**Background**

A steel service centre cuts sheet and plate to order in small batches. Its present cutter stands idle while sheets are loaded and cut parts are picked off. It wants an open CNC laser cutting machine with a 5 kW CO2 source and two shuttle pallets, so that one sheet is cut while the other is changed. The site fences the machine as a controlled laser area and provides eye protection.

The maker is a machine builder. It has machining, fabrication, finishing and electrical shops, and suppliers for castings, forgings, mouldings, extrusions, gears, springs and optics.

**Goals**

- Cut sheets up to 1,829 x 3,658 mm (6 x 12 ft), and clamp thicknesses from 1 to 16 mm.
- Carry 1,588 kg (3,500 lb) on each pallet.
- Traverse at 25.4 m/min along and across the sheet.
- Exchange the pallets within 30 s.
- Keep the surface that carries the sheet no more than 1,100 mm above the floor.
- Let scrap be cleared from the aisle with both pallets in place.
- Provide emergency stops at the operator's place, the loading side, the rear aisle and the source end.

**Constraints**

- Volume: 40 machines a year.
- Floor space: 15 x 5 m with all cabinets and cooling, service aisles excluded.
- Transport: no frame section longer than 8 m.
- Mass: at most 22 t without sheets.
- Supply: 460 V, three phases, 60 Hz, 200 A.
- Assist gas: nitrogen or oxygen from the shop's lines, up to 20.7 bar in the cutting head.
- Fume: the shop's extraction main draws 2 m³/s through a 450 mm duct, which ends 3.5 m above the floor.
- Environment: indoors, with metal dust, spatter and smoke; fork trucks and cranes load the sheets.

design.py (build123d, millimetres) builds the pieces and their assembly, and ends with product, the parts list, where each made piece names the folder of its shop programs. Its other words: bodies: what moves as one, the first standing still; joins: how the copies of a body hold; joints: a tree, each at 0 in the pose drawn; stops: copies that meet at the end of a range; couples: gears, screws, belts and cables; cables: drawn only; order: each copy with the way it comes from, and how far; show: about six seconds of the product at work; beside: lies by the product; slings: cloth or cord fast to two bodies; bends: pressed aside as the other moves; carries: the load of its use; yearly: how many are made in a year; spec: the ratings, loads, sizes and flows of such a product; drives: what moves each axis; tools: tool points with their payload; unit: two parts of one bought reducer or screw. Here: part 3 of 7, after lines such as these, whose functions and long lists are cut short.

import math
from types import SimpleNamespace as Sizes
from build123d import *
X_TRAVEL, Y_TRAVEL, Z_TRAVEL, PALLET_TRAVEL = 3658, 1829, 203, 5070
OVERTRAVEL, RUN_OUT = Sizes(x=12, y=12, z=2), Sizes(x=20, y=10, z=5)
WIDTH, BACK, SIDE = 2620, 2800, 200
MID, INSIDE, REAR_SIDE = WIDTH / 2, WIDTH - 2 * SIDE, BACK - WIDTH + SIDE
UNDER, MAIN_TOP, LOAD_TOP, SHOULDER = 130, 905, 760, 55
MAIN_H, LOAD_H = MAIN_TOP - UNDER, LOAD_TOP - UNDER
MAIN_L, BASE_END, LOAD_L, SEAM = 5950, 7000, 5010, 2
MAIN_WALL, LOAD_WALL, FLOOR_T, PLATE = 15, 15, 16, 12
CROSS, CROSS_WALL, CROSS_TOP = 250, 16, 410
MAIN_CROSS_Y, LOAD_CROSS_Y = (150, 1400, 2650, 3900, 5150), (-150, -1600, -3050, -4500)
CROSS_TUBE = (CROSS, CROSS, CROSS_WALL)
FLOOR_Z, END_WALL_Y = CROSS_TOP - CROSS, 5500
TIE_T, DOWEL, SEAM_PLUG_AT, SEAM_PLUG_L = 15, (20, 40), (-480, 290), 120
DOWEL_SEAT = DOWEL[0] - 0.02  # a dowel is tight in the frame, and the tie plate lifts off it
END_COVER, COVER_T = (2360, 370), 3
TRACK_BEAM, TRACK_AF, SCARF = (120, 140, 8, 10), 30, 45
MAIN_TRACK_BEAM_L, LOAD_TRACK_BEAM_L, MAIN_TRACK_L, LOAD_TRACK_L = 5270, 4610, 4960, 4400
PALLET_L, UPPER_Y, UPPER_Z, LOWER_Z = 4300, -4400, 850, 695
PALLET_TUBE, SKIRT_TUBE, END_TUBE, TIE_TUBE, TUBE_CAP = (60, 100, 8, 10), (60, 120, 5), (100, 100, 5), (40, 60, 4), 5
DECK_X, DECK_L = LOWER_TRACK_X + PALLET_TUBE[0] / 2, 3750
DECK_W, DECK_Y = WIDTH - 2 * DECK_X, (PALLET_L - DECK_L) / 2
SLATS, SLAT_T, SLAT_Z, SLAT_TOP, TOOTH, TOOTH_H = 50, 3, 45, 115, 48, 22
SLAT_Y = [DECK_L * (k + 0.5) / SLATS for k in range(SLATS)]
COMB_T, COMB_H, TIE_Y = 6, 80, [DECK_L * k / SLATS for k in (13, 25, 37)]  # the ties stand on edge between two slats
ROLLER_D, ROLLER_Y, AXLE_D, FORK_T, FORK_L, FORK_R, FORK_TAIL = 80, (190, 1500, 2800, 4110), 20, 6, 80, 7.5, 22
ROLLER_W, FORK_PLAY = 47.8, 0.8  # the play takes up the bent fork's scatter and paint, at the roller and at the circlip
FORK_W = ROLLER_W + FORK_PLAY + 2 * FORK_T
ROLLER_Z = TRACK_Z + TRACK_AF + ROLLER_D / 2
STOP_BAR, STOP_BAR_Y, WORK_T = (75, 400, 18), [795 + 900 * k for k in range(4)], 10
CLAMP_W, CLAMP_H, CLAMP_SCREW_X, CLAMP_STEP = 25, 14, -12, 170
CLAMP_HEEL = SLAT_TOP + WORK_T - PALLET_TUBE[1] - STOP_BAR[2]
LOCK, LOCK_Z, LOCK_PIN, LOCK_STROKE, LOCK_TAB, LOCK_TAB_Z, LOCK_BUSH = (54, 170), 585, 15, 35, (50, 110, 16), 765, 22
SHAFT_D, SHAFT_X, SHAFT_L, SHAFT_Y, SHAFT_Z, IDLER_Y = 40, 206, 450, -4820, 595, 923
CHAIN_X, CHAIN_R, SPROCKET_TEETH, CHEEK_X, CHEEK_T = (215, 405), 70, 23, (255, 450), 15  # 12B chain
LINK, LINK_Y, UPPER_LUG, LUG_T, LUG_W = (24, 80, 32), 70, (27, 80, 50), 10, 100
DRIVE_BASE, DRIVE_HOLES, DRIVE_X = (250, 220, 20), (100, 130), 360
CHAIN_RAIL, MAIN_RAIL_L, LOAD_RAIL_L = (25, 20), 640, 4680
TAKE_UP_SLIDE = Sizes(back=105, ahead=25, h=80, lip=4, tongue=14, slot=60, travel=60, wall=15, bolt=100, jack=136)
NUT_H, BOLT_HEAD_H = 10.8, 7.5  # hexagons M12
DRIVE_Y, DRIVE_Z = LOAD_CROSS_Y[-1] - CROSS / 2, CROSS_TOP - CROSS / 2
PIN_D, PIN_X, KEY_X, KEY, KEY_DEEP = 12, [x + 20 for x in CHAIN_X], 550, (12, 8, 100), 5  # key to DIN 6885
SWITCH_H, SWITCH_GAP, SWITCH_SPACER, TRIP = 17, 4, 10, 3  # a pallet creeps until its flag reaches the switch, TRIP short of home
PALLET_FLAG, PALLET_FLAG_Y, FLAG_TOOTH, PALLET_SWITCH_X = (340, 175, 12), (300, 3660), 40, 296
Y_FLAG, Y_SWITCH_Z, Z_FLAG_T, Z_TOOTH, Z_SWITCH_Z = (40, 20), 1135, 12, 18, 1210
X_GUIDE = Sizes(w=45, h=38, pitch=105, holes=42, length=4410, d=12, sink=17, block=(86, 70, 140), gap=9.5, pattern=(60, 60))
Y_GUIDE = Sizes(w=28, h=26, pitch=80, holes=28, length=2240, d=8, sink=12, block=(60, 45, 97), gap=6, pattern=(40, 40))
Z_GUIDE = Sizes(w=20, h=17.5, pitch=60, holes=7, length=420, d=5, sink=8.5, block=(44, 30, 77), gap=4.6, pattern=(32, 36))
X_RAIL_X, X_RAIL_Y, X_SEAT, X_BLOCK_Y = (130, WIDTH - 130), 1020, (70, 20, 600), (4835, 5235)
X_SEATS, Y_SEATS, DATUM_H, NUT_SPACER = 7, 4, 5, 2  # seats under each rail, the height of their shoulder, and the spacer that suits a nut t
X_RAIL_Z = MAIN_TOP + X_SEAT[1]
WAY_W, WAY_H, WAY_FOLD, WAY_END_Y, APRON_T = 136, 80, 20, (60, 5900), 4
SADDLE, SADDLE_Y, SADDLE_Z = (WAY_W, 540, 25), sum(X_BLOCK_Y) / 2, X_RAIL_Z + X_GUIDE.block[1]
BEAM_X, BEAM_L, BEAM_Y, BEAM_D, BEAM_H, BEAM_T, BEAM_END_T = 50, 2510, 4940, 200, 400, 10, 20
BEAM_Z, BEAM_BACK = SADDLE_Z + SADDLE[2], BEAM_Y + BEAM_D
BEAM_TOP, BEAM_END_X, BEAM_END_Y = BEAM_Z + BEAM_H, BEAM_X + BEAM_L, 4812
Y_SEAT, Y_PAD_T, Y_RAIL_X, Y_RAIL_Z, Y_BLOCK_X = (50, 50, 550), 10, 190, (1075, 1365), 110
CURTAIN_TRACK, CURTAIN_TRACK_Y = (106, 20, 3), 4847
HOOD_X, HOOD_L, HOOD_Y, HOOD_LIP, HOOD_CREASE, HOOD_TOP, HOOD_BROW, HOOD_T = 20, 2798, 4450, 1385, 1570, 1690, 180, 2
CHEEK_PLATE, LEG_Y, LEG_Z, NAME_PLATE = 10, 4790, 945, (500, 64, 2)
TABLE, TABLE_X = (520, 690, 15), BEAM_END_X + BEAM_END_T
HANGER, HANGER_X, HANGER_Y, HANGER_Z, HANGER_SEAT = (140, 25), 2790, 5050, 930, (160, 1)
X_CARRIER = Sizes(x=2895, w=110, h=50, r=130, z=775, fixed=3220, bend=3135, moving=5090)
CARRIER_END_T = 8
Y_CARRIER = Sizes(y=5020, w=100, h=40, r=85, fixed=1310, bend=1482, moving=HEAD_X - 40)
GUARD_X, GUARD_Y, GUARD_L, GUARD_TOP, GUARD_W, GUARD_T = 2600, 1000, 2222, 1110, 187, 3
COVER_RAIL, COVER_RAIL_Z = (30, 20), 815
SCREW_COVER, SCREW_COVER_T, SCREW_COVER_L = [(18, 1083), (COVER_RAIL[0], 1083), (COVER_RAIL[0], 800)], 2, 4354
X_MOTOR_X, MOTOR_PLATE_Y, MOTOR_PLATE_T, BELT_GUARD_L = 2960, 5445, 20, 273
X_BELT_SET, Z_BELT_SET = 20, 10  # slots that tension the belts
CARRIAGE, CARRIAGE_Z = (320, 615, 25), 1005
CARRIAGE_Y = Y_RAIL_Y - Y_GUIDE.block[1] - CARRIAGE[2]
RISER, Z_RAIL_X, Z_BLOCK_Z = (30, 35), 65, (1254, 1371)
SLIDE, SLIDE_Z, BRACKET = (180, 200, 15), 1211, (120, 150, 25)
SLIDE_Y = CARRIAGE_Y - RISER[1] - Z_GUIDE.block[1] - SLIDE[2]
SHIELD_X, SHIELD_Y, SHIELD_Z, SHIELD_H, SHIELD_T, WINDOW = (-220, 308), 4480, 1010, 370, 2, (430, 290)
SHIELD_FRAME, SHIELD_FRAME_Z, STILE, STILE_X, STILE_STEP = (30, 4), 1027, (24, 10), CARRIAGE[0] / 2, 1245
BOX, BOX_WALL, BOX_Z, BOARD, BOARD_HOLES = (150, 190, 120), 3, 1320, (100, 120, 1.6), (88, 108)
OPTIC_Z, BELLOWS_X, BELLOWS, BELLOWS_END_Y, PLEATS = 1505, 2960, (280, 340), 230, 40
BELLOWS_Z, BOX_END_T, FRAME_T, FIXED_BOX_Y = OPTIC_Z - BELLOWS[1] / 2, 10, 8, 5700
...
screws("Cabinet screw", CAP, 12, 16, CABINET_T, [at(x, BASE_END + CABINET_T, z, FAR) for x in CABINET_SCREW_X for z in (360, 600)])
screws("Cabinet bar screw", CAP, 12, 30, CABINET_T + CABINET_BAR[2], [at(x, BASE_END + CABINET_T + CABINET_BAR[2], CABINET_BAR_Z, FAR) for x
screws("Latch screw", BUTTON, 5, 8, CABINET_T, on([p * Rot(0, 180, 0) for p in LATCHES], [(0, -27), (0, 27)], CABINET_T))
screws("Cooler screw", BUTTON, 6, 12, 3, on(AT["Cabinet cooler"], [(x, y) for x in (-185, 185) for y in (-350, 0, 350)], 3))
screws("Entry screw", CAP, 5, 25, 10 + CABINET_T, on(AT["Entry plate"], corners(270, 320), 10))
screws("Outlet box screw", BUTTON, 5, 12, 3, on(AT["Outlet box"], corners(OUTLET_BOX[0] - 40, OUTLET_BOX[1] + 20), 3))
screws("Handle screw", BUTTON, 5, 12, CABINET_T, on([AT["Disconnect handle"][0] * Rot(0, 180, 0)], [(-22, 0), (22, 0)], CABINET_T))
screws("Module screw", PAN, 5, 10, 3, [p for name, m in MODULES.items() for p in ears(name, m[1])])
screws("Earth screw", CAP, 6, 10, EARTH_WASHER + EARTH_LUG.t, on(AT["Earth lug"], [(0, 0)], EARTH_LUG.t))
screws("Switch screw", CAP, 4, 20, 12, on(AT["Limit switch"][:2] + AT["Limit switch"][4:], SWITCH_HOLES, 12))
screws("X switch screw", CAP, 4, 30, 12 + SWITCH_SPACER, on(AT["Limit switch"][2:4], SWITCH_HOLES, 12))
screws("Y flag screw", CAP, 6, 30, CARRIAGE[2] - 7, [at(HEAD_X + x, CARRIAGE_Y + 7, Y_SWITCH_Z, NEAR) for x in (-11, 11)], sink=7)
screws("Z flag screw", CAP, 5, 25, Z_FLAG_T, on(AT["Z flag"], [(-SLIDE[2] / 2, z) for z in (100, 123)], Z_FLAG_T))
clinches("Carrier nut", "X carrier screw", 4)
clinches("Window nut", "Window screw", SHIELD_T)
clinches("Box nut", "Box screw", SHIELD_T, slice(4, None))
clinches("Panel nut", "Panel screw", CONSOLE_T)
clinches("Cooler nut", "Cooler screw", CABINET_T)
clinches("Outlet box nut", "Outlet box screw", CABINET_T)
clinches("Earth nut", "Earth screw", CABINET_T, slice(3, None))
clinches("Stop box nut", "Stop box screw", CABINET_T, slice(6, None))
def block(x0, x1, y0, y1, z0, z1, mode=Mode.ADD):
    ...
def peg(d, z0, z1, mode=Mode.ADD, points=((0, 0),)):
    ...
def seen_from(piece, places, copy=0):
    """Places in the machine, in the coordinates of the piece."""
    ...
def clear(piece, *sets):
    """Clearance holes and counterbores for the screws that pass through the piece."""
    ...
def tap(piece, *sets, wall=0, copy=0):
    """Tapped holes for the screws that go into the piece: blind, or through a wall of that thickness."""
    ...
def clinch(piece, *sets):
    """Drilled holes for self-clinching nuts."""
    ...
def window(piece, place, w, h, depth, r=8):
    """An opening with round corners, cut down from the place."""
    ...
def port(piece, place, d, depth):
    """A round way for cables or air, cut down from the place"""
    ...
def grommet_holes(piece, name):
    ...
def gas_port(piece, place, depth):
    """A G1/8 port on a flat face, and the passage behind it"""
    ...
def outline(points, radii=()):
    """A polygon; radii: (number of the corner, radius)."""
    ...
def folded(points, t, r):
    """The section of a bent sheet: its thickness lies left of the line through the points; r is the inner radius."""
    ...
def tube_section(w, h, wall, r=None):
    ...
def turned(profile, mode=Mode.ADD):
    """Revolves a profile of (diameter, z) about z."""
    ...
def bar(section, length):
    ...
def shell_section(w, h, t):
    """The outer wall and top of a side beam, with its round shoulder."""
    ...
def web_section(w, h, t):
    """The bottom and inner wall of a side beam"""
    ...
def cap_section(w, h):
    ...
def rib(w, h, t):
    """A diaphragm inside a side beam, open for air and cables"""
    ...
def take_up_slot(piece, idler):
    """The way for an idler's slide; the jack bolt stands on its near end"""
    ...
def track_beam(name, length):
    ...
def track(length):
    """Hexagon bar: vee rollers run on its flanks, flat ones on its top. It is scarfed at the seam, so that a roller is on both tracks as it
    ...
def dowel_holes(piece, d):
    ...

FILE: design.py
def make_seam_dowel():
    d, length = DOWEL
    with BuildPart() as p:
        turned([(0, 4 - length), (d - 2, 4 - length), (d, 7 - length), (d, 3), (d - 2, 4), (10, 4), (10, -12), (0, -12)])  # tapped for a puller
    return p.part


def make_seam_plug():
    """All the load frame's leads part here, but for that of its rear stop box. It comes out of its hatch with both its plugs"""
    with BuildPart() as p:
        Box(240, 160, 3, align=ON)
        block(-90, 90, -50, 50, -SEAM_PLUG_L, 0)
        clear("Seam plug", "Seam plug screw")
    return p.part


def make_seam_member():
    """The cross member on each side of the seam, tapped for the tie plates"""
    with BuildPart() as p:
        extrude(tube_section(*CROSS_TUBE), INSIDE)
        tap("Seam member", "Tie screw", wall=CROSS_WALL)
        dowel_holes("Seam member", DOWEL_SEAT)
    return p.part


# ---------------------------------------------------------------- load frame and pallet drive

LOAD_BEAM_L = LOAD_L - SEAM - 2 * PLATE


def make_load_front_shell():
    with BuildPart() as p:
        extrude(shell_section(SIDE, LOAD_H, LOAD_WALL), LOAD_BEAM_L)
        window("Load front shell", AT["Stop station"][0], 144, 92, LOAD_WALL)
        window("Load front shell", AT["Access plate"][0], 290, 124, LOAD_WALL)
        tap("Load front shell", "Button box screw", "Stop station screw", "Access screw", wall=LOAD_WALL)
    return p.part


def make_load_rear_shell():
    with BuildPart() as p:
        extrude(shell_section(SIDE, LOAD_H, LOAD_WALL), LOAD_BEAM_L)
        tap("Load rear shell", "Stop box screw", wall=LOAD_WALL)
    return p.part


def make_load_web():
    with BuildPart() as p:
        extrude(web_section(SIDE, LOAD_H, LOAD_WALL), LOAD_BEAM_L)
        grommet_holes("Load web", "Web grommet")
        window("Load web", AT["Seam plug"][0], 200, 120, LOAD_WALL)
        tap("Load web", "Seam plug screw", wall=LOAD_WALL)
    return p.part


def make_load_rib():
    return rib(SIDE, LOAD_H, LOAD_WALL)


def make_load_cap():
    with BuildPart() as p:
        extrude(cap_section(SIDE, LOAD_H), PLATE)
        tap("Load cap", "End cover screw", wall=PLATE)
    return p.part


def make_seam_cap():
    with BuildPart() as p:
        extrude(cap_section(SIDE, LOAD_H), PLATE)
        port("Seam cap", at(SIDE / 2, -SEAM, WAY_Z, FAR), 110, PLATE)
    return p.part


def make_load_track_beam():
    return track_beam("Load track beam", LOAD_TRACK_BEAM_L)


def make_load_track():
    return track(LOAD_TRACK_L)


def make_end_cover():
    t = COVER_T
    with BuildPart() as p:
        extrude(folded([(END_COVER[1], t), (-t, t), (-t, -LOAD_H)], t, t), END_COVER[0])
        with Locations(*[(0, 0, z) for z in (0, END_COVER[0] - 75)]):
            block(-t, 14, -14, t, 0, 75, CUT)  # clears the corners of the beams
        clear("End cover", "End cover screw")
    return p.part


def make_button_box():
    with BuildPart() as p:
        with BuildSketch():
            RectangleRounded(80, 175, 8)
        extrude(amount=55)
        Box(120, 24, 3, align=ON)
        peg(28, 55, 64, points=[(0, y) for y in (-50, 0, 50)])
        with Locations(Pos(0, -87, 28) * Rot(90, 0, 0)):
            peg(22, 0, 22)
        clear("Button box", "Button box screw")
    return p.part


def make_stop_station():
    """A sunken box that shields the load frame's stop button."""
    with BuildPart() as p:
        Box(190, 128, 4, align=ON)
        with BuildSketch():
            RectangleRounded(140, 88, 8)
        extrude(amount=-24)
        block(-65, 65, -39, 39, -20, 4, CUT)
        peg(22, -24, -20, CUT)
        clear("Stop station", "Stop station screw")
    return p.part


def make_stop_button():
    with BuildPart() as p:
        turned([(0, -40), (22, -40), (22, 0), (30, 0), (30, 12), (40, 14), (40, 22), (30, 27), (0, 28)])
    return p.part


def make_stop_box():
    w, d = STOP_BOX
    with BuildPart() as p:
        with BuildSketch():
            RectangleRounded(w, w, 8)
        extrude(amount=d)
        Box(30, w + 40, 3, align=ON)
        peg(22, 0, d, CUT)
        with Locations(at(0, 0, STOP_BOX_ENTRY, REAR)):
            peg(9, -w / 2, w / 2, CUT)
        clear("Stop box", "Stop box screw")
    return p.part


def make_access_plate():
    with BuildPart() as p:
        with BuildSketch():
            RectangleRounded(356, 176, 5)
        extrude(amount=COVER_T)
        with seen_from("Access plate", AT["Cord gland"]):
            peg(12, -COVER_T, 0, CUT)  # M12 x 1.5
        clear("Access plate", "Access screw")
    return p.part


def make_cord_gland():
    with BuildPart() as p:
        turned([(7.5, -8), (12, -8), (12, 0), (15, 0), (15, 7), (16.7, 7), (16.7, 17), (12, 22), (7.5, 22)])
    return p.part


def make_drive_member():
    """The last cross member, tapped for the pallet drive"""
    with BuildPart() as p:
        extrude(tube_section(*CROSS_TUBE), INSIDE)
        tap("Drive member", "Drive base screw", wall=CROSS_WALL)
    return p.part


def make_drive_base():
    """Carries the whole pallet drive, which comes off with four screws"""
    with BuildPart() as p:
        Box(*DRIVE_BASE, align=ON)
        clear("Drive base", "Drive base screw")
    return p.part


def drive_cheek():
    """Stands on the drive base and carries the pallet shaft"""
    root, low = DRIVE_Y - DRIVE_BASE[2] - SHAFT_Y, FLOOR_Z + 25 - SHAFT_Z
    extrude(outline([(-155, -240), (root - 60, low), (root, low), (root, CROSS_TOP - SHAFT_Z - 25), (155, 90), (-155, 90)]), CHEEK_T)
    peg(SHAFT_D + 30, 0, CHEEK_T, CUT)


def make_bearing_cheek():
    with BuildPart() as p:
        drive_cheek()
        tap("Bearing cheek", "Flange bearing screw", wall=CHEEK_T)
    return p.part


def make_motor_cheek():
    with BuildPart() as p:
        drive_cheek()
        tap("Motor cheek", "Gear motor screw", wall=CHEEK_T)
    return p.part


def make_flange_bearing():
    """UCF208"""
    with BuildPart() as p:
        with BuildSketch():
            RectangleRounded(130, 130, 14)
        extrude(amount=16)
        peg(100, 16, 36)
        peg(54.1, 0, 36, CUT)
        clear("Flange bearing", "Flange bearing screw")
    return p.part


def make_flange_bearing_insert():
    with BuildPart() as p:
        turned([(SHAFT_D, 2), (54, 2), (54, 50), (SHAFT_D, 50)])
        tap("Flange bearing insert", "Insert screw")
    return p.part


def make_gear_motor():
    """Shaft-mounted helical gear motor with a brake"""
    with BuildPart() as p:
        block(-145, 145, -225, 85, 0, 16)
        with BuildSketch():
            with Locations((0, -80)):
                SlotOverall(360, 200, rotation=90)
        extrude(amount=165)
        peg(175, 165, 480, points=[(0, -160)])
        peg(190, 480, 600, points=[(0, -160)])
        block(-55, 55, -80, -30, 260, 380)
        peg(60.1, 0, 165, CUT)
        clear("Gear motor", "Gear motor screw")
    return p.part


def make_gear_motor_output():
    with BuildPart() as p:
        turned([(SHAFT_D, 1), (60, 1), (60, 186), (SHAFT_D, 186)])
        block(-KEY[0] / 2, KEY[0] / 2, 0, SHAFT_D / 2 + 3.3, 1, 186, CUT)
        tap("Gear motor output", "Output screw")
    return p.part


def make_drive_shaft():
    with BuildPart() as p:
        peg(SHAFT_D, 0, SHAFT_L)
        with seen_from("Drive shaft", AT["Sprocket pin"]):
            peg(PIN_D, 0, 70, CUT)
        with BuildSketch(Plane(AT["Drive shaft"][0].inverse() * AT["Shaft key"][0])):
            SlotOverall(KEY[2], KEY[0])
        extrude(amount=KEY[1], mode=CUT)
    return p.part


def make_shaft_key():
    with BuildPart() as p:
        with BuildSketch():
            SlotOverall(KEY[2], KEY[0])
        extrude(amount=KEY[1])
    return p.part


def chain_wheel():
    peg(2 * CHAIN_R + 11.9, -5.5, 5.5)
    peg(12.2, -5.5, 5.5, CUT, ring(2 * CHAIN_R + 2, [360 * k / SPROCKET_TEETH for k in range(SPROCKET_TEETH)]))


def make_sprocket():
    with BuildPart() as p:
        chain_wheel()
        peg(70, 5.5, 32)
        peg(SHAFT_D, -5.5, 32, CUT)
        with seen_from("Sprocket", AT["Sprocket pin"]):
            peg(PIN_D, -1, 71, CUT)
    return p.part


def make_sprocket_pin():
    """Slotted spring pin, ISO 8752, as it sits in its hole."""
    with BuildPart() as p:
        turned([(7.5, 0), (10, 0), (PIN_D, 2), (PIN_D, 68), (10, 70), (7.5, 70)])
        block(-0.5, 0.5, 0, PIN_D, 0, 70, CUT)
    return p.part


def make_idler_hub():
    with BuildPart() as p:
        peg(40, TAKE_UP_SLIDE.lip - TAKE_UP_SLIDE.wall, 11)
        clear("Idler hub", "Idler screw")
    return p.part


def make_idler():
    with BuildPart() as p:
        chain_wheel()
        peg(62, -9, 9)
        peg(40.1, -9, 9, CUT)
    return p.part


def make_take_up_slide():
    """Carries an idler. The nuts on the jack bolt push it along its slot, and the idler's screw then clamps the wall between its lip and the clamp plate"""
    s = TAKE_UP_SLIDE
    with BuildPart() as p:
        block(-s.back, s.ahead, -s.h / 2, s.h / 2, -s.wall, s.lip - s.wall)
        block(-s.back, s.ahead, 0.2 - s.slot / 2, s.slot / 2 - 0.2, -s.wall - s.tongue, -s.wall)
        clear("Take-up slide", "Idler screw")
        with seen_from("Take-up slide", JACKS[:1]):
            peg(12.5, 0, BOLT_HEAD_H + s.bolt + 6, CUT)
    return p.part


def make_take_up_clamp():
    s = TAKE_UP_SLIDE
    with BuildPart() as p:
        block(-s.back, s.ahead, -s.h / 2, s.h / 2, -2 * s.wall - PLATE, -2 * s.wall)
        tap("Take-up clamp", "Idler screw", wall=PLATE)
    return p.part


def make_take_up_bolt():
    with BuildPart() as p:
        hexagon(18, 0, BOLT_HEAD_H)
        peg(12, -TAKE_UP_SLIDE.bolt, 0)
    return p.part


POST_H = CHAIN_RAILS[1][1] + CHAIN_RAIL[1] / 2 - CROSS_TOP


def make_idler_post():
    """Bridges the first bay, and carries the inner chain's take-up and rails"""
    near, far = MAIN_CROSS_Y[0] - 90 - IDLER_Y, MAIN_CROSS_Y[1] - 70 - IDLER_Y
    with BuildPart() as p:
        extrude(outline([(near, 0), (far, 0), (far, 30), (130, POST_H + 4), (near, POST_H + 4)]), TAKE_UP_SLIDE.wall)
        take_up_slot("Idler post", IDLERS[1])
    return p.part


def make_rail_post():
    with BuildPart() as p:
        Box(100, POST_H, TAKE_UP_SLIDE.wall, align=FOOTED)
    return p.part


def chain_rail(length):
    """Each run of a chain slides on one"""
    with BuildPart() as p:
        Box(*CHAIN_RAIL, length, align=ON)
    return p.part


def make_main_chain_rail():
    return chain_rail(MAIN_RAIL_L)


def make_load_chain_rail():
    return chain_rail(LOAD_RAIL_L)


def make_chain():
    """Roller chain 12B, drawn as a band"""
    span = IDLER_Y - SHAFT_Y
    with BuildPart() as p:
        for half, grow, mode in ((9.85, 8, Mode.ADD), (9.85, -8, CUT), (5.85, 6, CUT)):
            with BuildSketch():
                SlotCenterToCenter(span, 2 * (CHAIN_R + grow))
            extrude(amount=half, both=True, mode=mode)
    return p.part


# ---------------------------------------------------------------- pallets


def make_pallet_tube():
    return bar(tube_section(*PALLET_TUBE), PALLET_L - 2 * TUBE_CAP)


def make_stop_tube():
    """The deck's side on the operator's side, tapped for the stop bars."""
    with BuildPart() as p:
        extrude(tube_section(*PALLET_TUBE), PALLET_L - 2 * TUBE_CAP)
        tap("Stop tube", "Stop bar screw", wall=PALLET_TUBE[2])
    return p.part


def make_skirt_tube():
    """The upper pallet stands on these, astride the lower one."""
    return bar(tube_section(*SKIRT_TUBE), PALLET_L - 2 * TUBE_CAP)


def tube_cap(w, h, wall, r=None):
    with BuildPart() as p:
        with BuildSketch():
            RectangleRounded(w - 2, h - 2, (r or 2 * wall) - 1)
            with Locations((0, h / 2 - 22)):
                Circle(3.5, mode=CUT)  # vent
        extrude(amount=TUBE_CAP)
    return p.part


def make_tube_cap():
    return tube_cap(*PALLET_TUBE)


def make_skirt_cap():
    return tube_cap(*SKIRT_TUBE)


def make_end_tube():
    return bar(tube_section(*END_TUBE), DECK_W)


def make_tie_tube():
    return bar(tube_section(*TIE_TUBE), DECK_W)

def make_comb():
    with BuildPart() as p:
        with BuildSketch():
            Rectangle(DECK_L, COMB_H, align=Align.MIN)
            with Locations(*[(y, SLAT_Z) for y in SLAT_Y]):
                Rectangle(SLAT_T + 0.4, COMB_H, align=FOOTED[:2], mode=CUT)
            with Locations(*[(y, 0) for y in TIE_Y]):
                Rectangle(TIE_TUBE[0] + 1, TIE_TUBE[1], align=FOOTED[:2], mode=CUT)
        extrude(amount=COMB_T)
    return p.part


def make_slat():
    half, root, teeth = DECK_W / 2 - 1, SLAT_TOP - SLAT_Z - TOOTH_H, 38
    tips = [TOOTH * (k - (teeth - 1) / 2) for k in range(teeth)][::-1]
    edge = [pt for x in tips for pt in ((x + TOOTH / 2, root), (x + 2, root + TOOTH_H), (x - 2, root + TOOTH_H))]
    with BuildPart() as p:
        extrude(outline([(-half, 0), (half, 0), (half, root), *edge, (tips[-1] - TOOTH / 2, root), (-half, root)]), SLAT_T)
    return p.part


def make_roller_fork():
    w, top = FORK_W / 2, LOWER_Z - ROLLER_Z
    with BuildPart() as p:
        extrude(folded([(w, -FORK_TAIL), (w, top), (-w, top), (-w, -FORK_TAIL)], FORK_T, FORK_R), FORK_L)
        with Locations(at(-w, 0, FORK_L / 2, REAR)):
            peg(AXLE_D, 0, 2 * w, CUT)
    return p.part


AXLE_FIT, AXLE_HEAD, AXLE_L, CLIP_GROOVE = AXLE_D - 0.04, (26, -2), 65, (19, FORK_W + FORK_PLAY, FORK_W + FORK_PLAY + 1.3)  # groove to DIN 471


def make_roller_axle():
    (head, top), (floor, near, far) = AXLE_HEAD, CLIP_GROOVE
    with BuildPart() as p:
        turned([(0, top), (head, top), (head, 0), (AXLE_FIT, 0), (AXLE_FIT, AXLE_L - 0.5), (AXLE_FIT - 1, AXLE_L), (0, AXLE_L)])
        turned([(floor, near), (head, near), (head, far), (floor, far)], CUT)
    return p.part


def make_axle_clip():
    """Circlip DIN 471; its gap and lugs are left off"""
    with BuildPart() as p:
        peg(24, 0, 1.2)
        peg(CLIP_GROOVE[0], 0, 1.2, CUT)
    return p.part


def roller(tread):
    """Tread, needles and inner ring are drawn as one"""
    with BuildPart() as p:
        turned([(AXLE_D, -ROLLER_W / 2), (34, -ROLLER_W / 2), (34, -19), *tread, (34, 19), (34, ROLLER_W / 2), (AXLE_D, ROLLER_W / 2)])
    return p.part


def make_vee_roller():
    flank = lambda deep: (ROLLER_D + 2 * deep, (TRACK_AF / 2 + deep) * math.tan(math.radians(30)))
    (root, a), (rim, b) = flank(-2), flank(9)
    return roller([(rim, -19), (rim, -b), (root, -a), (root, a), (rim, b), (rim, 19)])


def make_flat_roller():
    return roller([(ROLLER_D, -19), (ROLLER_D, 19)])


def make_upper_lug():
    """Takes the top run of the outer chain"""
    with BuildPart() as p:
        Box(*UPPER_LUG, align=ON)
        clear("Upper lug", "Upper anchor screw")
    return p.part


def make_lower_lug():
    """Reaches down to the bottom run of the inner chain"""
    with BuildPart() as p:
        block(0, LUG_T, 0, 220, 0, LUG_W)
    return p.part


def make_lug_foot():
    with BuildPart() as p:
        block(LUG_T, 45, 0, LUG_T, 0, LUG_W)
        clear("Lug foot", "Lower anchor screw")
    return p.part


def make_chain_anchor():
    """A link of the chain with a tapped back: the chain's two ends are pinned between its cheeks; the pins are left off"""
    w, length, h = LINK
    with BuildPart() as p:
        block(-w / 2, w / 2, -length / 2, length / 2, -8, h)
        block(-9.9, 9.9, -length / 2, length / 2, -8, 8, CUT)
        tap("Chain anchor", "Upper anchor screw")
    return p.part


def make_lock_tab():
    """Takes the lock's pin. It is reamed on the finished pallet, from the stop bars"""
    with BuildPart() as p:
        Box(*LOCK_TAB, align=FOOTED)
        with seen_from("Lock tab", AT["Lock bush"][:1]):
            peg(LOCK_BUSH, 0, LOCK_TAB[2], CUT)
    return p.part


def make_lock_bush():
    return sleeve(LOCK_BUSH, LOCK_PIN, LOCK_TAB[2])  # DIN 179


def make_pallet_flag():
    """Its first tooth slows the pallets to a creep, its second stops them"""
    length, h, t = PALLET_FLAG
    with BuildPart() as p:
        Box(length, h, t, align=CORNER)
        block(FLAG_TOOTH, length - FLAG_TOOTH, 0, 30, 0, t, CUT)
    return p.part


def make_stop_bar():
    with BuildPart() as p:
        Box(STOP_BAR[0], STOP_BAR[2], STOP_BAR[1], align=ON)
        clear("Stop bar", "Stop bar screw")
        with Locations(*[at(-STOP_BAR[0] / 2 - CLAMP_SCREW_X, -STOP_BAR[2] / 2, STOP_BAR[1] / 2 + k * CLAMP_STEP, FAR) for k in (-1, 0, 1)]):
            peg(8, 0, STOP_BAR[2], CUT)  # M8, three places for the clamp
    return p.part


def make_sheet_clamp():
    """Rocks on its heel, on the stop bar, to press sheets of 1 to 16 on the slats with its toe"""
    with BuildPart() as p:
        extrude(outline([(-73, -CLAMP_HEEL), (-63, -CLAMP_HEEL), (-63, 2), (4, 2), (4, 0), (14, 0), (14, 7), (4, CLAMP_H), (-73, CLAMP_H)]), CLAMP_W)
        with seen_from("Sheet clamp", AT["Clamp screw"][:1]):
            peg(9.5, -CLAMP_H, 0, CUT)
    return p.part


def make_raw_plate():
    with BuildPart() as p:
        Box(1524, 3048, WORK_T, align=CORNER)
    return p.part


def make_cut_sheet():
    with BuildPart() as p:
        Box(1524, 2438, WORK_T, align=CORNER)
    return p.part




def rail_section(g, play=0):
    with BuildSketch() as s:
        Rectangle(g.w + 2 * play, g.h + play, align=FOOTED[:2])
        with Locations((-g.w / 2, 0.68 * g.h), (g.w / 2, 0.68 * g.h)):
            Circle(round(0.13 * g.h, 1) - play, mode=CUT)
    return s.sketch


def rail(axis, g):
    with BuildPart() as p:
        extrude(rail_section(g), g.length)
        clear(f"{axis} rail", f"{axis} rail screw")
    return p.part


def guide_block(axis, g):
    w, h, length = g.block
    with BuildPart() as p:
        block(-w / 2, w / 2, g.gap, h, -0.36 * length, 0.36 * length)
        block(1 - w / 2, w / 2 - 1, g.gap, h - 1, -length / 2, length / 2)  # end caps with wipers
        extrude(rail_section(g, 0.02), length / 2, both=True, mode=CUT)
        tap(f"{axis} block", f"{axis} block screw")
    return p.part


def key(d, z0, z1, mode=Mode.ADD):
    """A parallel key to DIN 6885 on a shaft of d, or its way in a hub."""
    w = next(w for most, w in ((8, 2), (17, 5), (22, 6), (30, 8), (38, 10), (44, 12)) if d <= most)
    block(-w / 2, w / 2, 0, d / 2 + w / 3 + 0.2 * (mode == CUT), z0, z1, mode)


def ball_screw(s):
    """The ball track is left plain"""
    low, high = s.faces
    with BuildPart() as p:
        peg(s.d, low - s.seat, high + s.seat)
        peg(s.journal, low - s.stub, high + s.stub)
        peg(s.end_d, high + s.stub, high + s.stub + s.end_l)
        key(s.end_d, high + s.stub + max(s.end_l - 55, 10), high + s.stub + s.end_l - 2)
    return p.part


def ball_nut(axis):
    s = SPINDLES[axis]
    with BuildPart() as p:
        peg(s.flange_d, -s.flange_t, 0)
        Box(s.flange_d, s.nut_d + 8, 2 * s.flange_t, mode=Mode.INTERSECT)
        peg(s.nut_d, 0, s.nut_l)
        peg(s.d + 0.1, -s.flange_t, s.nut_l, CUT)
        clear(f"{axis} ball nut", f"{axis} nut screw")
    return p.part


def lead_in(d, z, way):
    """A chamfer of 0.5 at the mouth of a bore; way: 1 if the bore runs up from z."""
    with Locations(at(0, 0, z, UP if way > 0 else DOWN)):
        Cone(d / 2 + 0.5, d / 2, 0.5, align=ON, mode=CUT)


def nut_housing(axis):
    s = SPINDLES[axis]
    with BuildPart() as p:
        block(-s.nut_half, s.nut_half, -s.nut_back, s.reach, 0, s.nut_long)
        peg(s.nut_d + SEAT_PLAY, 0, s.nut_long, CUT)
        lead_in(s.nut_d + SEAT_PLAY, 0, 1)
        tap(f"{axis} nut housing", f"{axis} nut screw", f"{axis} drive screw")
    return p.part


def bearing_housing(axis):
    s = SPINDLES[axis]
    with BuildPart() as p:
        block(-s.half, s.half, -s.base, s.top, 0, s.long)
        peg(s.bore, 0, s.long, CUT)
        peg(s.bearing_d + SEAT_PLAY, s.seat, s.long, CUT)
        lead_in(s.bearing_d + SEAT_PLAY, s.long, -1)
        clear(f"{axis} bearing housing", f"{axis} housing screw")
        tap(f"{axis} bearing housing", f"{axis} bearing screw")
    return p.part


def sleeve(outer, inner, length):
    with BuildPart() as p:
        peg(outer, 0, length)
        peg(inner, 0, length, CUT)
    return p.part


def screw_bearing(axis):
    s = SPINDLES[axis]
    with BuildPart() as p:
        peg(s.bearing_d, 0, s.bearing_w)
        peg(s.ring_d + 0.1, 0, s.bearing_w, CUT)
        clear(f"{axis} bearing", f"{axis} bearing screw")
    return p.part


def locknut(s):
    with BuildPart() as p:
        turned([(s.journal, 0), (s.ring_d - 2, 0), (s.ring_d - 2, 1), (s.lock_d, 1), (s.lock_d, s.lock_w), (s.journal, s.lock_w)])
        with PolarLocations(s.lock_d / 2, 4):
            Box(s.lock_d / 12, s.lock_d / 10, s.lock_w, align=ON, mode=CUT)
    return p.part


def servo(axis, m):
    with BuildPart() as p:
        with BuildSketch():
            RectangleRounded(m.flange, m.flange, m.flange / 20)
        extrude(amount=-m.flange_t)
        with BuildSketch() as s:
            Rectangle(m.flange - 2, m.flange - 2)
            chamfer(s.vertices(), round(m.flange - (m.pcd / 2 - m.screw - 1) * math.sqrt(2)))
        extrude(amount=-0.78 * m.length)
        peg(0.75 * m.flange, -m.length, 0)  # encoder and brake
        peg(m.pilot - 0.05, 0, 3)
        with Locations(*[Pos(0, 0.3 * m.flange, -f * m.length) * TOP_FACE for f in (0.6, 0.88)]):
            peg(round(m.flange / 5) + 4, 0, 0.2 * m.flange + 18)  # power and feedback sockets
        peg(m.shaft + 0.1, -m.length / 2, 3, CUT)
        clear(f"{axis} motor", f"{axis} motor screw")
    return p.part


def rotor(m):
    with BuildPart() as p:
        peg(m.shaft, 1 - m.length / 2, m.shaft_l)
        key(m.shaft, m.shaft_l / 2, m.shaft_l - 2)
    return p.part


def pulley(name, s):
    with BuildPart() as p:
        peg(2 * pulley_r(s), 0, s.w)
        peg(0.6 * s.pitch, 0, s.w, CUT, ring(2 * pulley_r(s) - 0.2 * s.pitch, [360 * (k + 0.5) / s.teeth for k in range(s.teeth)]))
        for z in (0, s.w - 3) if s.rim else ():
            peg(2 * (pulley_r(s) + s.rim), z, z + 3)  # flanges keep the belt on
        peg(s.bore, 0, s.w, CUT)
        key(s.bore, 0, s.w, CUT)
        tap(name, f"{name} screw")
    return p.part


def belt(a, b, span, width):
    """Its teeth are left off"""
    with BuildPart() as p:
        for grow, mode in ((2.5, Mode.ADD), (0.02, CUT)):
            r, q = pulley_r(a) + grow, pulley_r(b) + grow
            lean = math.asin((r - q) / span)
            u, v = math.sin(lean), math.cos(lean)
            with BuildSketch():
                with BuildLine():
                    ThreePointArc((r * u, r * v), (-r, 0), (r * u, -r * v))
                    Line((r * u, -r * v), (span + q * u, -q * v))
                    ThreePointArc((span + q * u, -q * v), (span + q, 0), (span + q * u, q * v))
                    Line((span + q * u, q * v), (r * u, r * v))
                make_face()
            extrude(amount=width, dir=UP, mode=mode)
    return p.part


def seat(axis, size, g):
    """The bed and the datum shoulder for a rail are milled, and its holes tapped, on the stress-relieved weldment, all seats in one setting."""
    w, h, length = size
    with BuildPart() as p:
        block(-w / 2, w / 2, -h, DATUM_H, -length / 2, length / 2)
        block(-g.w / 2, w / 2, 0, DATUM_H, -length / 2, length / 2, CUT)
        tap(f"{axis} seat", f"{axis} rail screw", wall=h * (axis == "X"))
    return p.part


def pad(axis, t):
    """Under a bearing housing; faced and tapped in the same setting as the rail seats."""
    s = SPINDLES[axis]
    with BuildPart() as p:
        Box(2 * s.half, s.long + 20, t, align=ON)
        tap(f"{axis} pad", f"{axis} housing screw", wall=t)
    return p.part


def nut_spacer(axis):
    """Ground to the gap that is measured at assembly, so that the slide doesn't push the nut off its screw's axis."""
    s = SPINDLES[axis]
    with BuildPart() as p:
        Box(2 * s.nut_half, s.nut_long, s.spacer, align=ON)
        clear(f"{axis} nut spacer", f"{axis} drive screw")
    return p.part


def make_x_rail():
    return rail("X", X_GUIDE)


def make_x_block():
    return guide_block("X", X_GUIDE)


def make_x_ball_screw():
    return ball_screw(X_SCREW)


def make_x_ball_nut():
    return ball_nut("X")


def make_x_nut_housing():
    return nut_housing("X")


def make_x_bearing_housing():
    return bearing_housing("X")


def make_x_bearing():
    return screw_bearing("X")


def make_x_bearing_ring():
    return sleeve(X_SCREW.ring_d, X_SCREW.journal, X_SCREW.bearing_w)


def make_x_locknut():
    return locknut(X_SCREW)


def make_x_buffer():
    return sleeve(X_SCREW.nut_d - 1, X_SCREW.bore, X_SCREW.buffer)


def make_x_motor():
    return servo("X", X_MOTOR)


def make_x_rotor():
    return rotor(X_MOTOR)


def make_y_rail():
    return rail("Y", Y_GUIDE)


def make_y_block():
    return guide_block("Y", Y_GUIDE)


def make_y_ball_screw():
    return ball_screw(Y_SCREW)


def make_y_ball_nut():
    return ball_nut("Y")


def make_y_nut_housing():
    return nut_housing("Y")


def make_y_bearing_housing():
    return bearing_housing("Y")


def make_y_bearing():
    return screw_bearing("Y")


def make_y_bearing_ring():
    return sleeve(Y_SCREW.ring_d, Y_SCREW.journal, Y_SCREW.bearing_w)


def make_y_locknut():
    return locknut(Y_SCREW)


def make_y_buffer():
    return sleeve(Y_SCREW.nut_d - 1, Y_SCREW.bore, Y_SCREW.buffer)


def make_y_motor():
    return servo("Y", Y_MOTOR)


def make_y_rotor():
    return rotor(Y_MOTOR)


def make_z_rail():
    return rail("Z", Z_GUIDE)


def make_z_block():
    return guide_block("Z", Z_GUIDE)


def make_z_ball_screw():
    return ball_screw(Z_SCREW)


def make_z_ball_nut():
    return ball_nut("Z")


def make_z_nut_housing():
    return nut_housing("Z")


def make_z_bearing_housing():
    return bearing_housing("Z")


def make_z_bearing():
    return screw_bearing("Z")


def make_z_bearing_ring():
    return sleeve(Z_SCREW.ring_d, Z_SCREW.journal, Z_SCREW.bearing_w)


def make_z_locknut():
    return locknut(Z_SCREW)


def make_z_buffer():
    return sleeve(Z_SCREW.nut_d - 1, Z_SCREW.bore, Z_SCREW.buffer)


def make_z_motor():
    return servo("Z", Z_MOTOR)


def make_z_rotor():
    return rotor(Z_MOTOR)


def make_x_seat():
    return seat("X", X_SEAT, X_GUIDE)


def make_y_seat():
    return seat("Y", Y_SEAT, Y_GUIDE)


def make_x_pulley():
    return pulley("X pulley", X_PULLEY)


def make_x_pinion():
    return pulley("X pinion", X_PINION)


def make_x_belt():
    return belt(X_PULLEY, X_PINION, X_MOTOR_X - X_AXIS.X, 50)


def make_z_pulley():
    return pulley("Z pulley", Z_PULLEY)


def make_z_pinion():
    return pulley("Z pinion", Z_PINION)


def make_z_belt():
    return belt(Z_PULLEY, Z_PINION, Z_BELT_SPAN.length, 15)


def make_y_coupling():
    with BuildPart() as p:
        turned([(0, 0), (56, 0), (56, 24), *[(52 - 8 * (k % 2), 24 + 2.75 * k) for k in range(9)], (56, 46), (56, 70), (0, 70)])
        for d, z0, z1 in ((Y_SCREW.end_d, 0, 37), (Y_MOTOR.shaft, 37, 70)):
            peg(d, z0, z1, CUT)
            key(d, z0, z1, CUT)
        tap("Y coupling", "Coupling screw")
    return p.part


def make_x_pad():
    return pad("X", X_SEAT[1])


def make_y_pad():
    return pad("Y", Y_PAD_T)


def make_x_nut_spacer():
    return nut_spacer("X")


def make_y_nut_spacer():
    return nut_spacer("Y")


def make_x_motor_plate():
    with BuildPart() as p:
        extrude(outline([(-170, 0), (0, 0), (0, -105), (60, -105), (270, -15), (270, 245), (-170, 245)]), MOTOR_PLATE_T)
        with BuildSketch():
            with Locations((X_MOTOR_X - BACK, X_AXIS.Z - MAIN_TOP)):
                SlotCenterToCenter(X_BELT_SET, X_MOTOR.pilot + 0.7)
                with Locations(*ring(X_MOTOR.pcd)):
                    SlotCenterToCenter(X_BELT_SET, X_MOTOR.screw + 2.5)
        extrude(amount=MOTOR_PLATE_T, mode=CUT)
        tap("X motor plate", "Belt guard screw", wall=MOTOR_PLATE_T)
    return p.part


def hexagon(across, z0, z1):
    with BuildSketch(Plane.XY.offset(z0)) as s:
        RegularPolygon(across / 2, 6, major_radius=False)
    extrude(s.sketch, z1 - z0)


def make_x_motor_nut():
    with BuildPart() as p:
        peg(26, 0, 2)
        hexagon(18, 2, 12)
        peg(12, 0, 12, CUT)
    return p.part


def make_limit_switch():
    with BuildPart() as p:
        with BuildSketch():
            RectangleRounded(40, 26, 3)
        extrude(amount=12)
        peg(18, 12, SWITCH_H)
        clear("Limit switch", "Switch screw")
    return p.part


def make_switch_spacer():
    with BuildPart() as p:
        Box(44, 26, SWITCH_SPACER, align=ON)
        clear("Switch spacer", "X switch screw")
    return p.part


def make_y_flag():
    with BuildPart() as p:
        Box(*Y_FLAG, BEAM_Y - SWITCH_H - SWITCH_GAP - CARRIAGE_Y - CARRIAGE[2], align=ON)
        tap("Y flag", "Y flag screw")
    return p.part


def make_z_flag():
    """One tooth meets the switch at the top of the stroke, the other at the bottom."""
    reach, h = CARRIAGE_Y - SWITCH_H - SWITCH_GAP - SLIDE_Y, Z_TRAVEL + 2 * (OVERTRAVEL.z + Z_TOOTH)
    with BuildPart() as p:
        block(-reach, 0, 0, h, 0, Z_FLAG_T)
        block(-reach, -30, Z_TOOTH, h - Z_TOOTH, 0, Z_FLAG_T, CUT)
        clear("Z flag", "Z flag screw")
    return p.part


# ---------------------------------------------------------------- guards and carriers


def guard_points():
    h = GUARD_TOP - MAIN_TOP - GUARD_T
    return [(-36, 0), (0, 0), (0, h), (GUARD_W, h)]


def make_screw_guard():
    with BuildPart() as p:
        extrude(folded(guard_points(), GUARD_T, GUARD_T), GUARD_L)
        clear("Screw guard", "Guard screw")
    return p.part


def make_guard_end():
    w, h, out = GUARD_W + GUARD_T, GUARD_TOP - MAIN_TOP, BACK + SCREW_COVER[1][0] + SCREW_COVER_T - GUARD_X + GUARD_T
    return bar(outline([(0, 0.5), (172, 0.5), (204, -32), (204, -60), (out, -20), (out, h - 25), (w, h), (0, h)], [(7, 2 * GUARD_T)]), GUARD_T)


def make_screw_cover():
    """Two of these shut the X screw in on the aisle's side"""
    with BuildPart() as p:
        extrude(folded(SCREW_COVER, SCREW_COVER_T, SCREW_COVER_T), SCREW_COVER_L / 2)
        clear("Screw cover", "Cover screw")
    return p.part


def make_cover_rail():
    """Holds the screw covers off the beam and closes the gap below them"""
    with BuildPart() as p:
        Box(*COVER_RAIL, SCREW_COVER_L, align=ON)
        for y in X_SWITCH_Y:
            port("Cover rail", Pos(BACK + COVER_RAIL[0] / 2, y, COVER_RAIL_Z + COVER_RAIL[1] / 2), 9, COVER_RAIL[1])
        tap("Cover rail", "Cover screw")
    return p.part


def make_slot_lip():
    """Closes the slot between guard and cover against fingers and dust. The hanger bends it aside, which is drawn as a gap"""
    (root, z), (foot, _) = SCREW_COVER[:2]
    z, tip, hanger = z + SCREW_COVER_T, GUARD_X + GUARD_W - BACK, GUARD_Y + SCREW_COVER_L - HANGER_Y
    with BuildPart() as p:
        extrude(folded([(tip, GUARD_TOP - 6), (root, z), (foot, z)], 2, 2), SCREW_COVER_L)
        block(tip - 5, root - 1, z, GUARD_TOP, hanger - HANGER[0] / 2 - 5, hanger + HANGER[0] / 2 + 5, CUT)
    return p.part


def make_belt_guard():
    with BuildPart() as p:
        extrude(folded([(-2, -195), (-88, -195), (-88, -2), (0, -2), (0, 34)], 2, 2), BELT_GUARD_L)
        clear("Belt guard", "Belt guard screw")
    return p.part


def make_belt_guard_end():
    return bar(outline([(-90, -197), (-2, -197), (-2, 0), (-90, 0)], [(0, 4), (3, 4)]), 2)


def make_way_end():
    return bar(outline([(-WAY_W / 2, 0), (WAY_W / 2, 0), (WAY_W / 2, WAY_H + 2), (-WAY_W / 2, WAY_H + 2)], [(2, 4), (3, 4)]), 8)


def make_carrier_tray():
    with BuildPart() as p:
        extrude(folded([(170, 0), (0, 0), (0, -70)], 4, 4), 2250)
        clear("Carrier tray", "Tray screw")
        clinch("Carrier tray", "Carrier nut")
    return p.part


def carrier(name, c, way):
    """A cable carrier: two side bands with cross bars, bent about the origin; its links are drawn as one"""
    low, high, link = way * (c.fixed - c.bend), way * (c.moving - c.bend), 2 * c.h
    bars = [Pos(x, -c.r) for x in range(link, int(low), link)] + [Pos(x, c.r) for x in range(link, int(high), link)]
    bars += [Rot(0, 0, a) * Pos(0, c.r) for a in range(0, 181, 36)]
    with BuildPart() as p:
        with BuildSketch(Plane.XY.offset(-c.w / 2), Plane.XY.offset(c.w / 2 - 8)):
            Circle(c.r + c.h / 2)
            Circle(c.r - c.h / 2, mode=CUT)
            Rectangle(2 * c.r, 4 * c.r, align=(Align.MIN, Align.CENTER), mode=CUT)
            for y, length in ((-c.r, low), (c.r, high)):
                with Locations((0, y)):
                    Rectangle(length, c.h, align=(Align.MIN, Align.CENTER))
        extrude(amount=8)
        with Locations(*[b * Pos(0, side * (c.h / 2 - 3)) for b in bars for side in (-1, 1)]):
            Box(22, 4, c.w - 8)
        block(low - 10, low + 40, -c.r - c.h / 2, 4 - c.r - c.h / 2, -c.w / 2, c.w / 2)
        block(high - 40, high, c.r + c.h / 2 - 4, c.r + c.h / 2, -c.w / 2, c.w / 2)
        clear(name, f"{name} screw")
    return p.part


def carrier_end(name, c):
    """The bracket on a carrier's moving end"""
    with BuildPart() as p:
        Box(c.w, 40, CARRIER_END_T, align=ON)
        tap(name, f"{name} screw", wall=CARRIER_END_T)
    return p.part


def make_x_carrier_end():
    return carrier_end("X carrier end", X_CARRIER)


def make_y_carrier_end():
    return carrier_end("Y carrier end", Y_CARRIER)


def make_x_carrier():
    return carrier("X carrier", X_CARRIER, 1)


def make_y_carrier():
    return carrier("Y carrier", Y_CARRIER, -1)

def make_x_carrier_arm():
    with BuildPart() as p:
        Box(135, 12, 80, align=CORNER)
        clear("X carrier arm", "X carrier end screw")
    return p.part


def make_y_carrier_arm():
    with BuildPart() as p:
        extrude(folded([(Y_CARRIER.y + Y_CARRIER.w / 2 - CARRIAGE_Y - CARRIAGE[2], 4), (0, 4), (0, -68)], 4, 4), 80)
        clear("Y carrier arm", "Carrier arm screw", "Y carrier end screw")
    return p.part


# ---------------------------------------------------------------- gantry


def make_gantry_channel():
    d = BEAM_D - BEAM_T
    with BuildPart() as p:
        extrude(folded([(d, BEAM_H), (0, BEAM_H), (0, 0), (d, 0)], BEAM_T, 15), BEAM_L)
        grommet_holes("Gantry channel", "Gantry grommet")
        tap("Gantry channel", "Y carrier screw", "Switch screw", wall=BEAM_T)
    return p.part


def make_gantry_back():
    with BuildPart() as p:
        Box(BEAM_L, BEAM_H, BEAM_T, align=FOOTED)
        peg(130, 0, BEAM_T, CUT, [(x, BEAM_H / 2) for x in (250, 1050)])  # hand holes
        tap("Gantry back", "Box screw", "Gas valve screw", "Earth screw", wall=BEAM_T)
    return p.part


def make_gantry_rib():
    with BuildPart() as p:
        with BuildSketch() as s:
            Rectangle(BEAM_D - 2 * BEAM_T, BEAM_H - 2 * BEAM_T)
            chamfer(s.vertices(), 20)
            SlotOverall(280, 110, rotation=90, mode=CUT)
        extrude(amount=BEAM_T)
    return p.part


def make_gantry_end():
    with BuildPart() as p:
        Box(BEAM_BACK - BEAM_END_Y, BEAM_H, BEAM_END_T, align=CORNER)
        tap("Gantry end", "Cheek screw", wall=BEAM_END_T)
    return p.part


def make_gantry_motor_end():
    with BuildPart() as p:
        Box(BEAM_BACK - BEAM_END_Y, BEAM_H, BEAM_END_T, align=CORNER)
        with seen_from("Gantry motor end", AT["Y motor"]):
            peg(Y_MOTOR.pilot, 0, BEAM_END_T, CUT)
        tap("Gantry motor end", "Y motor screw", wall=BEAM_END_T)
    return p.part


def make_curtain_track():
    """Closes the slot between curtain and beam; the curtains' hooks slide on its lip"""
    w, lip, t = CURTAIN_TRACK
    with BuildPart() as p:
        extrude(folded([(0, lip), (0, 0), (w, 0)], t, t), BEAM_L)
        for place in AT["X block screw"]:
            if CURTAIN_TRACK_Y < place.position.Y < BEAM_Y:
                port("Curtain track", Pos(place.position.X, place.position.Y, BEAM_Z + t), COUNTERBORE[10], t)
    return p.part


def make_saddle():
    with BuildPart() as p:
        Box(*SADDLE, align=ON)
        clear("Saddle", "X block screw")
    return p.part


def make_apron():
    """Closes the saddle's end round the rail, and carries the way bellows."""
    w, h, gap, over, low = WAY_W / 2, SADDLE_Z + SADDLE[2] - X_RAIL_Z - 6, X_GUIDE.w / 2 + 2, X_GUIDE.h + 2, DATUM_H + 2
    return bar(outline([(-w, low), (-gap, low), (-gap, over), (gap, over), (gap, low), (w, low), (w, h), (-w, h)]), APRON_T)


def table(name, plug):
    """The floor of a mirror box"""
    with BuildPart() as p:
        Box(*TABLE, align=CORNER)
        clear(name, "Table mirror bolt")
        port(name, AT[plug][0], HOSE_HOLE, TABLE[2])
    return p.part


def make_mirror_table():
    return table("Mirror table", "Table plug")


def make_pedestal_table():
    return table("Pedestal table", "Pedestal plug")


def hose_plug(*hoses):
    """Seals the hoses through a mirror box's floor"""
    with BuildPart() as p:
        turned([(0, -TABLE[2] - 3), (HOSE_HOLE - 1, -TABLE[2] - 3), (HOSE_HOLE + 3, -TABLE[2]), (HOSE_HOLE, -TABLE[2]), (HOSE_HOLE, 0), (HOSE_HOLE + 10, 0), (HOSE_HOLE + 10, 3), (0, 3)])
        peg(10, -TABLE[2] - 3, 3, CUT, hoses)
    return p.part


def make_table_plug():
    return hose_plug(*HOSES[:2])


def make_pedestal_plug():
    return hose_plug(*HOSES)


def make_gusset():
    with BuildPart() as p:
        block(0, HANGER_X - TABLE_X, -190, 0, 0, 15)
    return p.part


def make_hanger():
    """Reaches down behind the screw guard to the X nut"""
    with BuildPart() as p:
        Box(HANGER[0], BELLOWS_Z - TABLE[2] - HANGER_Z, HANGER[1], align=FOOTED)
        Box(HANGER[0], *HANGER_SEAT, align=FOOTED, mode=CUT)  # milled on the weldment, square to the saddles
        clear("Hanger", "X drive screw")
    return p.part


HOOD_D, HOOD_H = BEAM_BACK - HOOD_Y, HOOD_TOP - HOOD_LIP
BROW = [(HOOD_D - HOOD_T, HOOD_H - HOOD_T), (HOOD_BROW + 0.7, HOOD_H - HOOD_T), (HOOD_T, HOOD_CREASE - HOOD_LIP - 1.2)]


def make_hood():
    with BuildPart() as p:
        extrude(folded([(HOOD_D, BEAM_TOP + 5 - HOOD_LIP), (HOOD_D, HOOD_H), (HOOD_BROW, HOOD_H), (0, HOOD_CREASE - HOOD_LIP), (0, 0)], HOOD_T, 3), HOOD_L)
        window("Hood", at(HOOD_WAY_X, BEAM_BACK, BEAM_TOP + 10, FAR), 200, 260, HOOD_T)  # cables to the Y carrier
        clear("Hood", "Hood screw")
    return p.part


def make_front_cheek():
    leg, low = LEG_Y - HOOD_Y, LEG_Z - HOOD_LIP
    with BuildPart() as p:
        extrude(outline([*BROW, (HOOD_T, 0), (leg, 0), (leg, low), (HOOD_D - HOOD_T, low)], [(k, 4) for k in range(3)]), CHEEK_PLATE)
        clear("Front cheek", "Cheek screw", "Cross rod screw")
        tap("Front cheek", "Hood screw")
    return p.part


def make_rear_cheek():
    low = BELLOWS_Z - HOOD_LIP
    with BuildPart() as p:
        extrude(outline([*BROW, (HOOD_T, low), (HOOD_D - HOOD_T, low)], [(k, 4) for k in range(3)]), CHEEK_PLATE)
        peg(BEAM_TUBE_D, 0, CHEEK_PLATE, CUT, [(MIRROR_IN, OPTIC_Z - HOOD_LIP)])
        peg(ROD_D + 0.6, 0, CHEEK_PLATE, CUT, [(MIRROR_IN, OPTIC_Z + CROSS_ROD_UP - HOOD_LIP)])
        tap("Rear cheek", "Hood screw")
        tap("Rear cheek", "Flange screw", wall=CHEEK_PLATE)
    return p.part


def make_name_plate():
    with BuildPart() as p:
        with BuildSketch():
            RectangleRounded(*NAME_PLATE[:2], 6)
        extrude(amount=NAME_PLATE[2])
    return p.part


def make_junction_box():
    w, h, d = BOX
    with BuildPart() as p:
        with BuildSketch():
            RectangleRounded(w, h, 8)
        extrude(amount=d)
        block(BOX_WALL - w / 2, w / 2 - BOX_WALL, BOX_WALL - h / 2, h / 2 - BOX_WALL, BOX_WALL, d, CUT)
        peg(14, BOX_WALL, d, points=corners(w - 16, h - 16))
        peg(7, BOX_WALL, BOARD_Z, points=corners(*BOARD_HOLES))
        with Locations(*[at(x, -h / 2, 60, FAR) for x in (-40, 0, 40)]):
            peg(22, 0, h, CUT)  # cable entries with membrane grommets
        clear("Junction box", "Box screw")
        tap("Junction box", "Lid screw", "Board screw")
    return p.part


def make_box_lid():
    with BuildPart() as p:
        with BuildSketch():
            RectangleRounded(*BOX[:2], 8)
        extrude(amount=8)
        clear("Box lid", "Lid screw")
    return p.part


def board():
    Box(*BOARD, align=ON)
    peg(3.2, 0, BOARD[2], CUT, corners(*BOARD_HOLES))


def make_switch_board():
    """Feeds and shows the limit switches of Y and Z"""
    with BuildPart() as p:
        board()
    return p.part


def make_height_sensor_board():
    """Measures the capacitance from nozzle to sheet against a reference, and drives the lead's guard"""
    with BuildPart() as p:
        board()
    return p.part


def make_terminal_block():
    with BuildPart() as p:
        board()
        with GridLocations(10, 0, 10, 1):
            Box(9, 56, 58, align=ON)
    return p.part


def module(name, w, h, d, screw):
    """A unit with two ears, a front panel and a row of terminals."""
    with BuildPart() as p:
        Box(w, h, d - 4, align=ON)
        Box(min(w, 30), h + 40, 3, align=ON)
        block(6 - w / 2, w / 2 - 6, 0, h / 2 - 8, 0, d)
        block(6 - w / 2, w / 2 - 6, 8 - h / 2, 26 - h / 2, 0, d)
        clear(name, screw)
    return p.part


def make_gas_valve():
    return module("Gas valve", 160, 120, 90, "Gas valve screw")


def make_gas_regulator():
    return module("Gas regulator", 420, 220, 130, "Regulator screw")


# ---------------------------------------------------------------- carriage, Z slide and head


def make_carriage_plate():
    with BuildPart() as p:
        Box(*CARRIAGE, align=FOOTED)
        clear("Carriage plate", "Y block screw", "Y drive screw", "Y flag screw", "Carriage mirror bolt")
        tap("Carriage plate", "Z rail screw", "Z housing screw", "Z bracket screw", "Shield screw", "Carrier arm screw", "Switch screw", wall=CARRIAGE[2])
    return p.part


def make_z_riser():
    with BuildPart() as p:
        Box(*RISER, Z_GUIDE.length, align=ON)
        clear("Z riser", "Z rail screw")
    return p.part


def make_z_motor_bracket():
    with BuildPart() as p:
        extrude(folded([(-92, 0), (0, 0), (0, 62)], 5, 5), 68)
        with seen_from("Z motor bracket", AT["Z motor"]):
            peg(Z_MOTOR.pilot + 0.4, 0, 5, CUT)
        for place in AT["Z bracket screw"]:
            with BuildSketch(Plane(AT["Z motor bracket"][0].inverse() * place)):
                SlotCenterToCenter(Z_BELT_SET, CLEARANCE[5])
            extrude(amount=-5, mode=CUT)
        tap("Z motor bracket", "Z motor screw", wall=5)
    return p.part


def make_z_slide():
    with BuildPart() as p:
        Box(*SLIDE, align=FOOTED)
        clear("Z slide", "Z block screw", "Z drive screw", "Bracket screw")
        tap("Z slide", "Z flag screw")
    return p.part


def make_head_bracket():
    with BuildPart() as p:
        Box(*BRACKET, align=ON)
        port("Head bracket", AT["Bellows flange"][3], PORT_D, BRACKET[2])
        gas_port("Head bracket", HEAD_PORTS[3], BRACKET[0] / 2)
        clear("Head bracket", "Mount screw")
        tap("Head bracket", "Bracket screw", "Flange screw")
    return p.part


SHIELD_D = CARRIAGE_Y - SHIELD_Y


def make_shield():
    (x0, x1), d, back = SHIELD_X, SHIELD_D, STILE_X + STILE[0]
    with BuildPart() as p:
        extrude(folded([(-back, d), (x0, d), (x0, 0), (x1, 0), (x1, d), (back, d)], SHIELD_T, SHIELD_T), SHIELD_H)
        block(x0, x1, d - 68, d, 0, SHIELD_FRAME_Z - SHIELD_Z - 1, CUT)  # passes over the saddles
        window("Shield", AT["Window"][0], *WINDOW, SHIELD_T)
        window("Shield", BOXES[2] * Pos(0, -160, 0), 110, 24, SHIELD_T)  # leads to the head
        clinch("Shield", "Window nut", "Box nut")
    return p.part
